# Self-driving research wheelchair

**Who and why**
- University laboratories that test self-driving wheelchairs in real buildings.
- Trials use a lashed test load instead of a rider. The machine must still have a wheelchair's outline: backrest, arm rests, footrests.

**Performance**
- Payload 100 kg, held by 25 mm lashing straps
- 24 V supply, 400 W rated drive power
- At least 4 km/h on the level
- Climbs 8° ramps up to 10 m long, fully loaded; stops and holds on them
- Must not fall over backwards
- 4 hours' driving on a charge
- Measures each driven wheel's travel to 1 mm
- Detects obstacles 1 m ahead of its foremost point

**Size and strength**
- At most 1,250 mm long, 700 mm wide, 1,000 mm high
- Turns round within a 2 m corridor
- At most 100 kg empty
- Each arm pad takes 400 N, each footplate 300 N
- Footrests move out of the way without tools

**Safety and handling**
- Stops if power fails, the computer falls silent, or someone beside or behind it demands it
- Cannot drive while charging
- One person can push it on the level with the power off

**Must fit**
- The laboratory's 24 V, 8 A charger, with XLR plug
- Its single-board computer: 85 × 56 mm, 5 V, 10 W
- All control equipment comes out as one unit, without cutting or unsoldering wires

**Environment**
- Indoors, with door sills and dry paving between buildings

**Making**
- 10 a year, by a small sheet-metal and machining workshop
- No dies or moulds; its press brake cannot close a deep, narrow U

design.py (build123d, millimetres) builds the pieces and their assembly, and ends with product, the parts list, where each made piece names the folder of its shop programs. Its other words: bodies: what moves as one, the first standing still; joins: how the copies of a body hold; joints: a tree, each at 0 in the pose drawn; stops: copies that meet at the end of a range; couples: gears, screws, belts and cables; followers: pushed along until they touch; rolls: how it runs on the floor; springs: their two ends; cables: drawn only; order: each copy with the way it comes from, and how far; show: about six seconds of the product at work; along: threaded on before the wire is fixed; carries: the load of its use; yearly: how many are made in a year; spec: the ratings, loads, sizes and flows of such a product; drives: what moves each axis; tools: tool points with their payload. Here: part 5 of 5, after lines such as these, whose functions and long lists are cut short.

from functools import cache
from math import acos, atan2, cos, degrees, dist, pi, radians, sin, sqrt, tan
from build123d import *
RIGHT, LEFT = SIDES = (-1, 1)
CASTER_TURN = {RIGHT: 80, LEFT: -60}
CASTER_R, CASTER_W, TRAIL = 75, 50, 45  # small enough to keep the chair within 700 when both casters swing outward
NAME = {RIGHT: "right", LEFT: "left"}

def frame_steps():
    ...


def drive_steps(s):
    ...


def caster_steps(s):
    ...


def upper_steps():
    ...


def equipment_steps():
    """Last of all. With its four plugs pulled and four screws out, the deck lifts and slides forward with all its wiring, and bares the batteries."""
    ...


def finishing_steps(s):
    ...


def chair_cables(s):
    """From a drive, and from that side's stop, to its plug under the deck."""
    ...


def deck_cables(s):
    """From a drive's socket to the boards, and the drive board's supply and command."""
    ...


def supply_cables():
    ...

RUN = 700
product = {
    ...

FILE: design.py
    # Rails. 24 V, 60 A peak: two batteries in series, 60 A fuse on the pole, battery plug, 50 A breaker, contactor, power block,
    # 4 mm2 to each drive board, which has a 30 A fuse of its own.
    # 24 V, 2 A: 4 mm2 from ahead of the contactor to a 3 A fuse, then converter and control board, whose 1 A fuse guards coil and sensors.
    # 5 V, 5 A: converter to computer. 5 V, 0.5 A: the control board's regulator, to its controller and both encoders.
    # The computer commands the control board over a serial lead; a seven-core lead takes PWM, enable, brake, current and fault to each drive board.
    # Each motor (10 A, 30 A peak): the H-bridge of its drive board, two 2.5 mm2 leads through that side's deck plug to the brushes.
    # Each brake (0.5 A): a 1 A fuse and the low-side switch of its drive board, one twin lead through the same plug.
    # Each encoder (one shielded lead) and each lever sensor (three cores): through the same plug to the control board.
    # Pull-cord switch (right plug) and stop button (left plug): twin leads to the control board, in series with the contactor's coil.
    # Opened, they drop the contactor, and gates on the control board shut the bridges and set the brakes.
    # The same gates do so while a freewheel lever is up, or while a charger grounds the inhibit pin of the charge socket.
    # Each sonar: one three-core lead to the control board, which slows and stops the chair ahead of an obstacle. The low one's unplugs at the sensor.
    # Charge socket: two leads through the battery plug and the pole's 10 A fuse. Network socket: a patch lead to the computer.
    "cables": [*(line for s in SIDES for line in (*chair_cables(s), *deck_cables(s))), *supply_cables()],
    "order": [*frame_steps(), *drive_steps(RIGHT), *drive_steps(LEFT), *caster_steps(RIGHT), *caster_steps(LEFT), *upper_steps(),
              *finishing_steps(RIGHT), *finishing_steps(LEFT), *equipment_steps()],
    "show": [
        {"move": {f"{NAME[s]} fork": -CASTER_TURN[s] for s in SIDES}, "seconds": 1},
        {"move": {"roll": RUN, **{f"{NAME[s]} caster": round(degrees(RUN / CASTER_R)) for s in SIDES}}, "seconds": 2.5},
        {"move": {f"{NAME[s]} footplate": 90 for s in SIDES}, "seconds": 1.5},
    ],
    "spec": {"grams": 80000, "volts": 24, "watts": 400, "size": [1110, None, 910]},
}
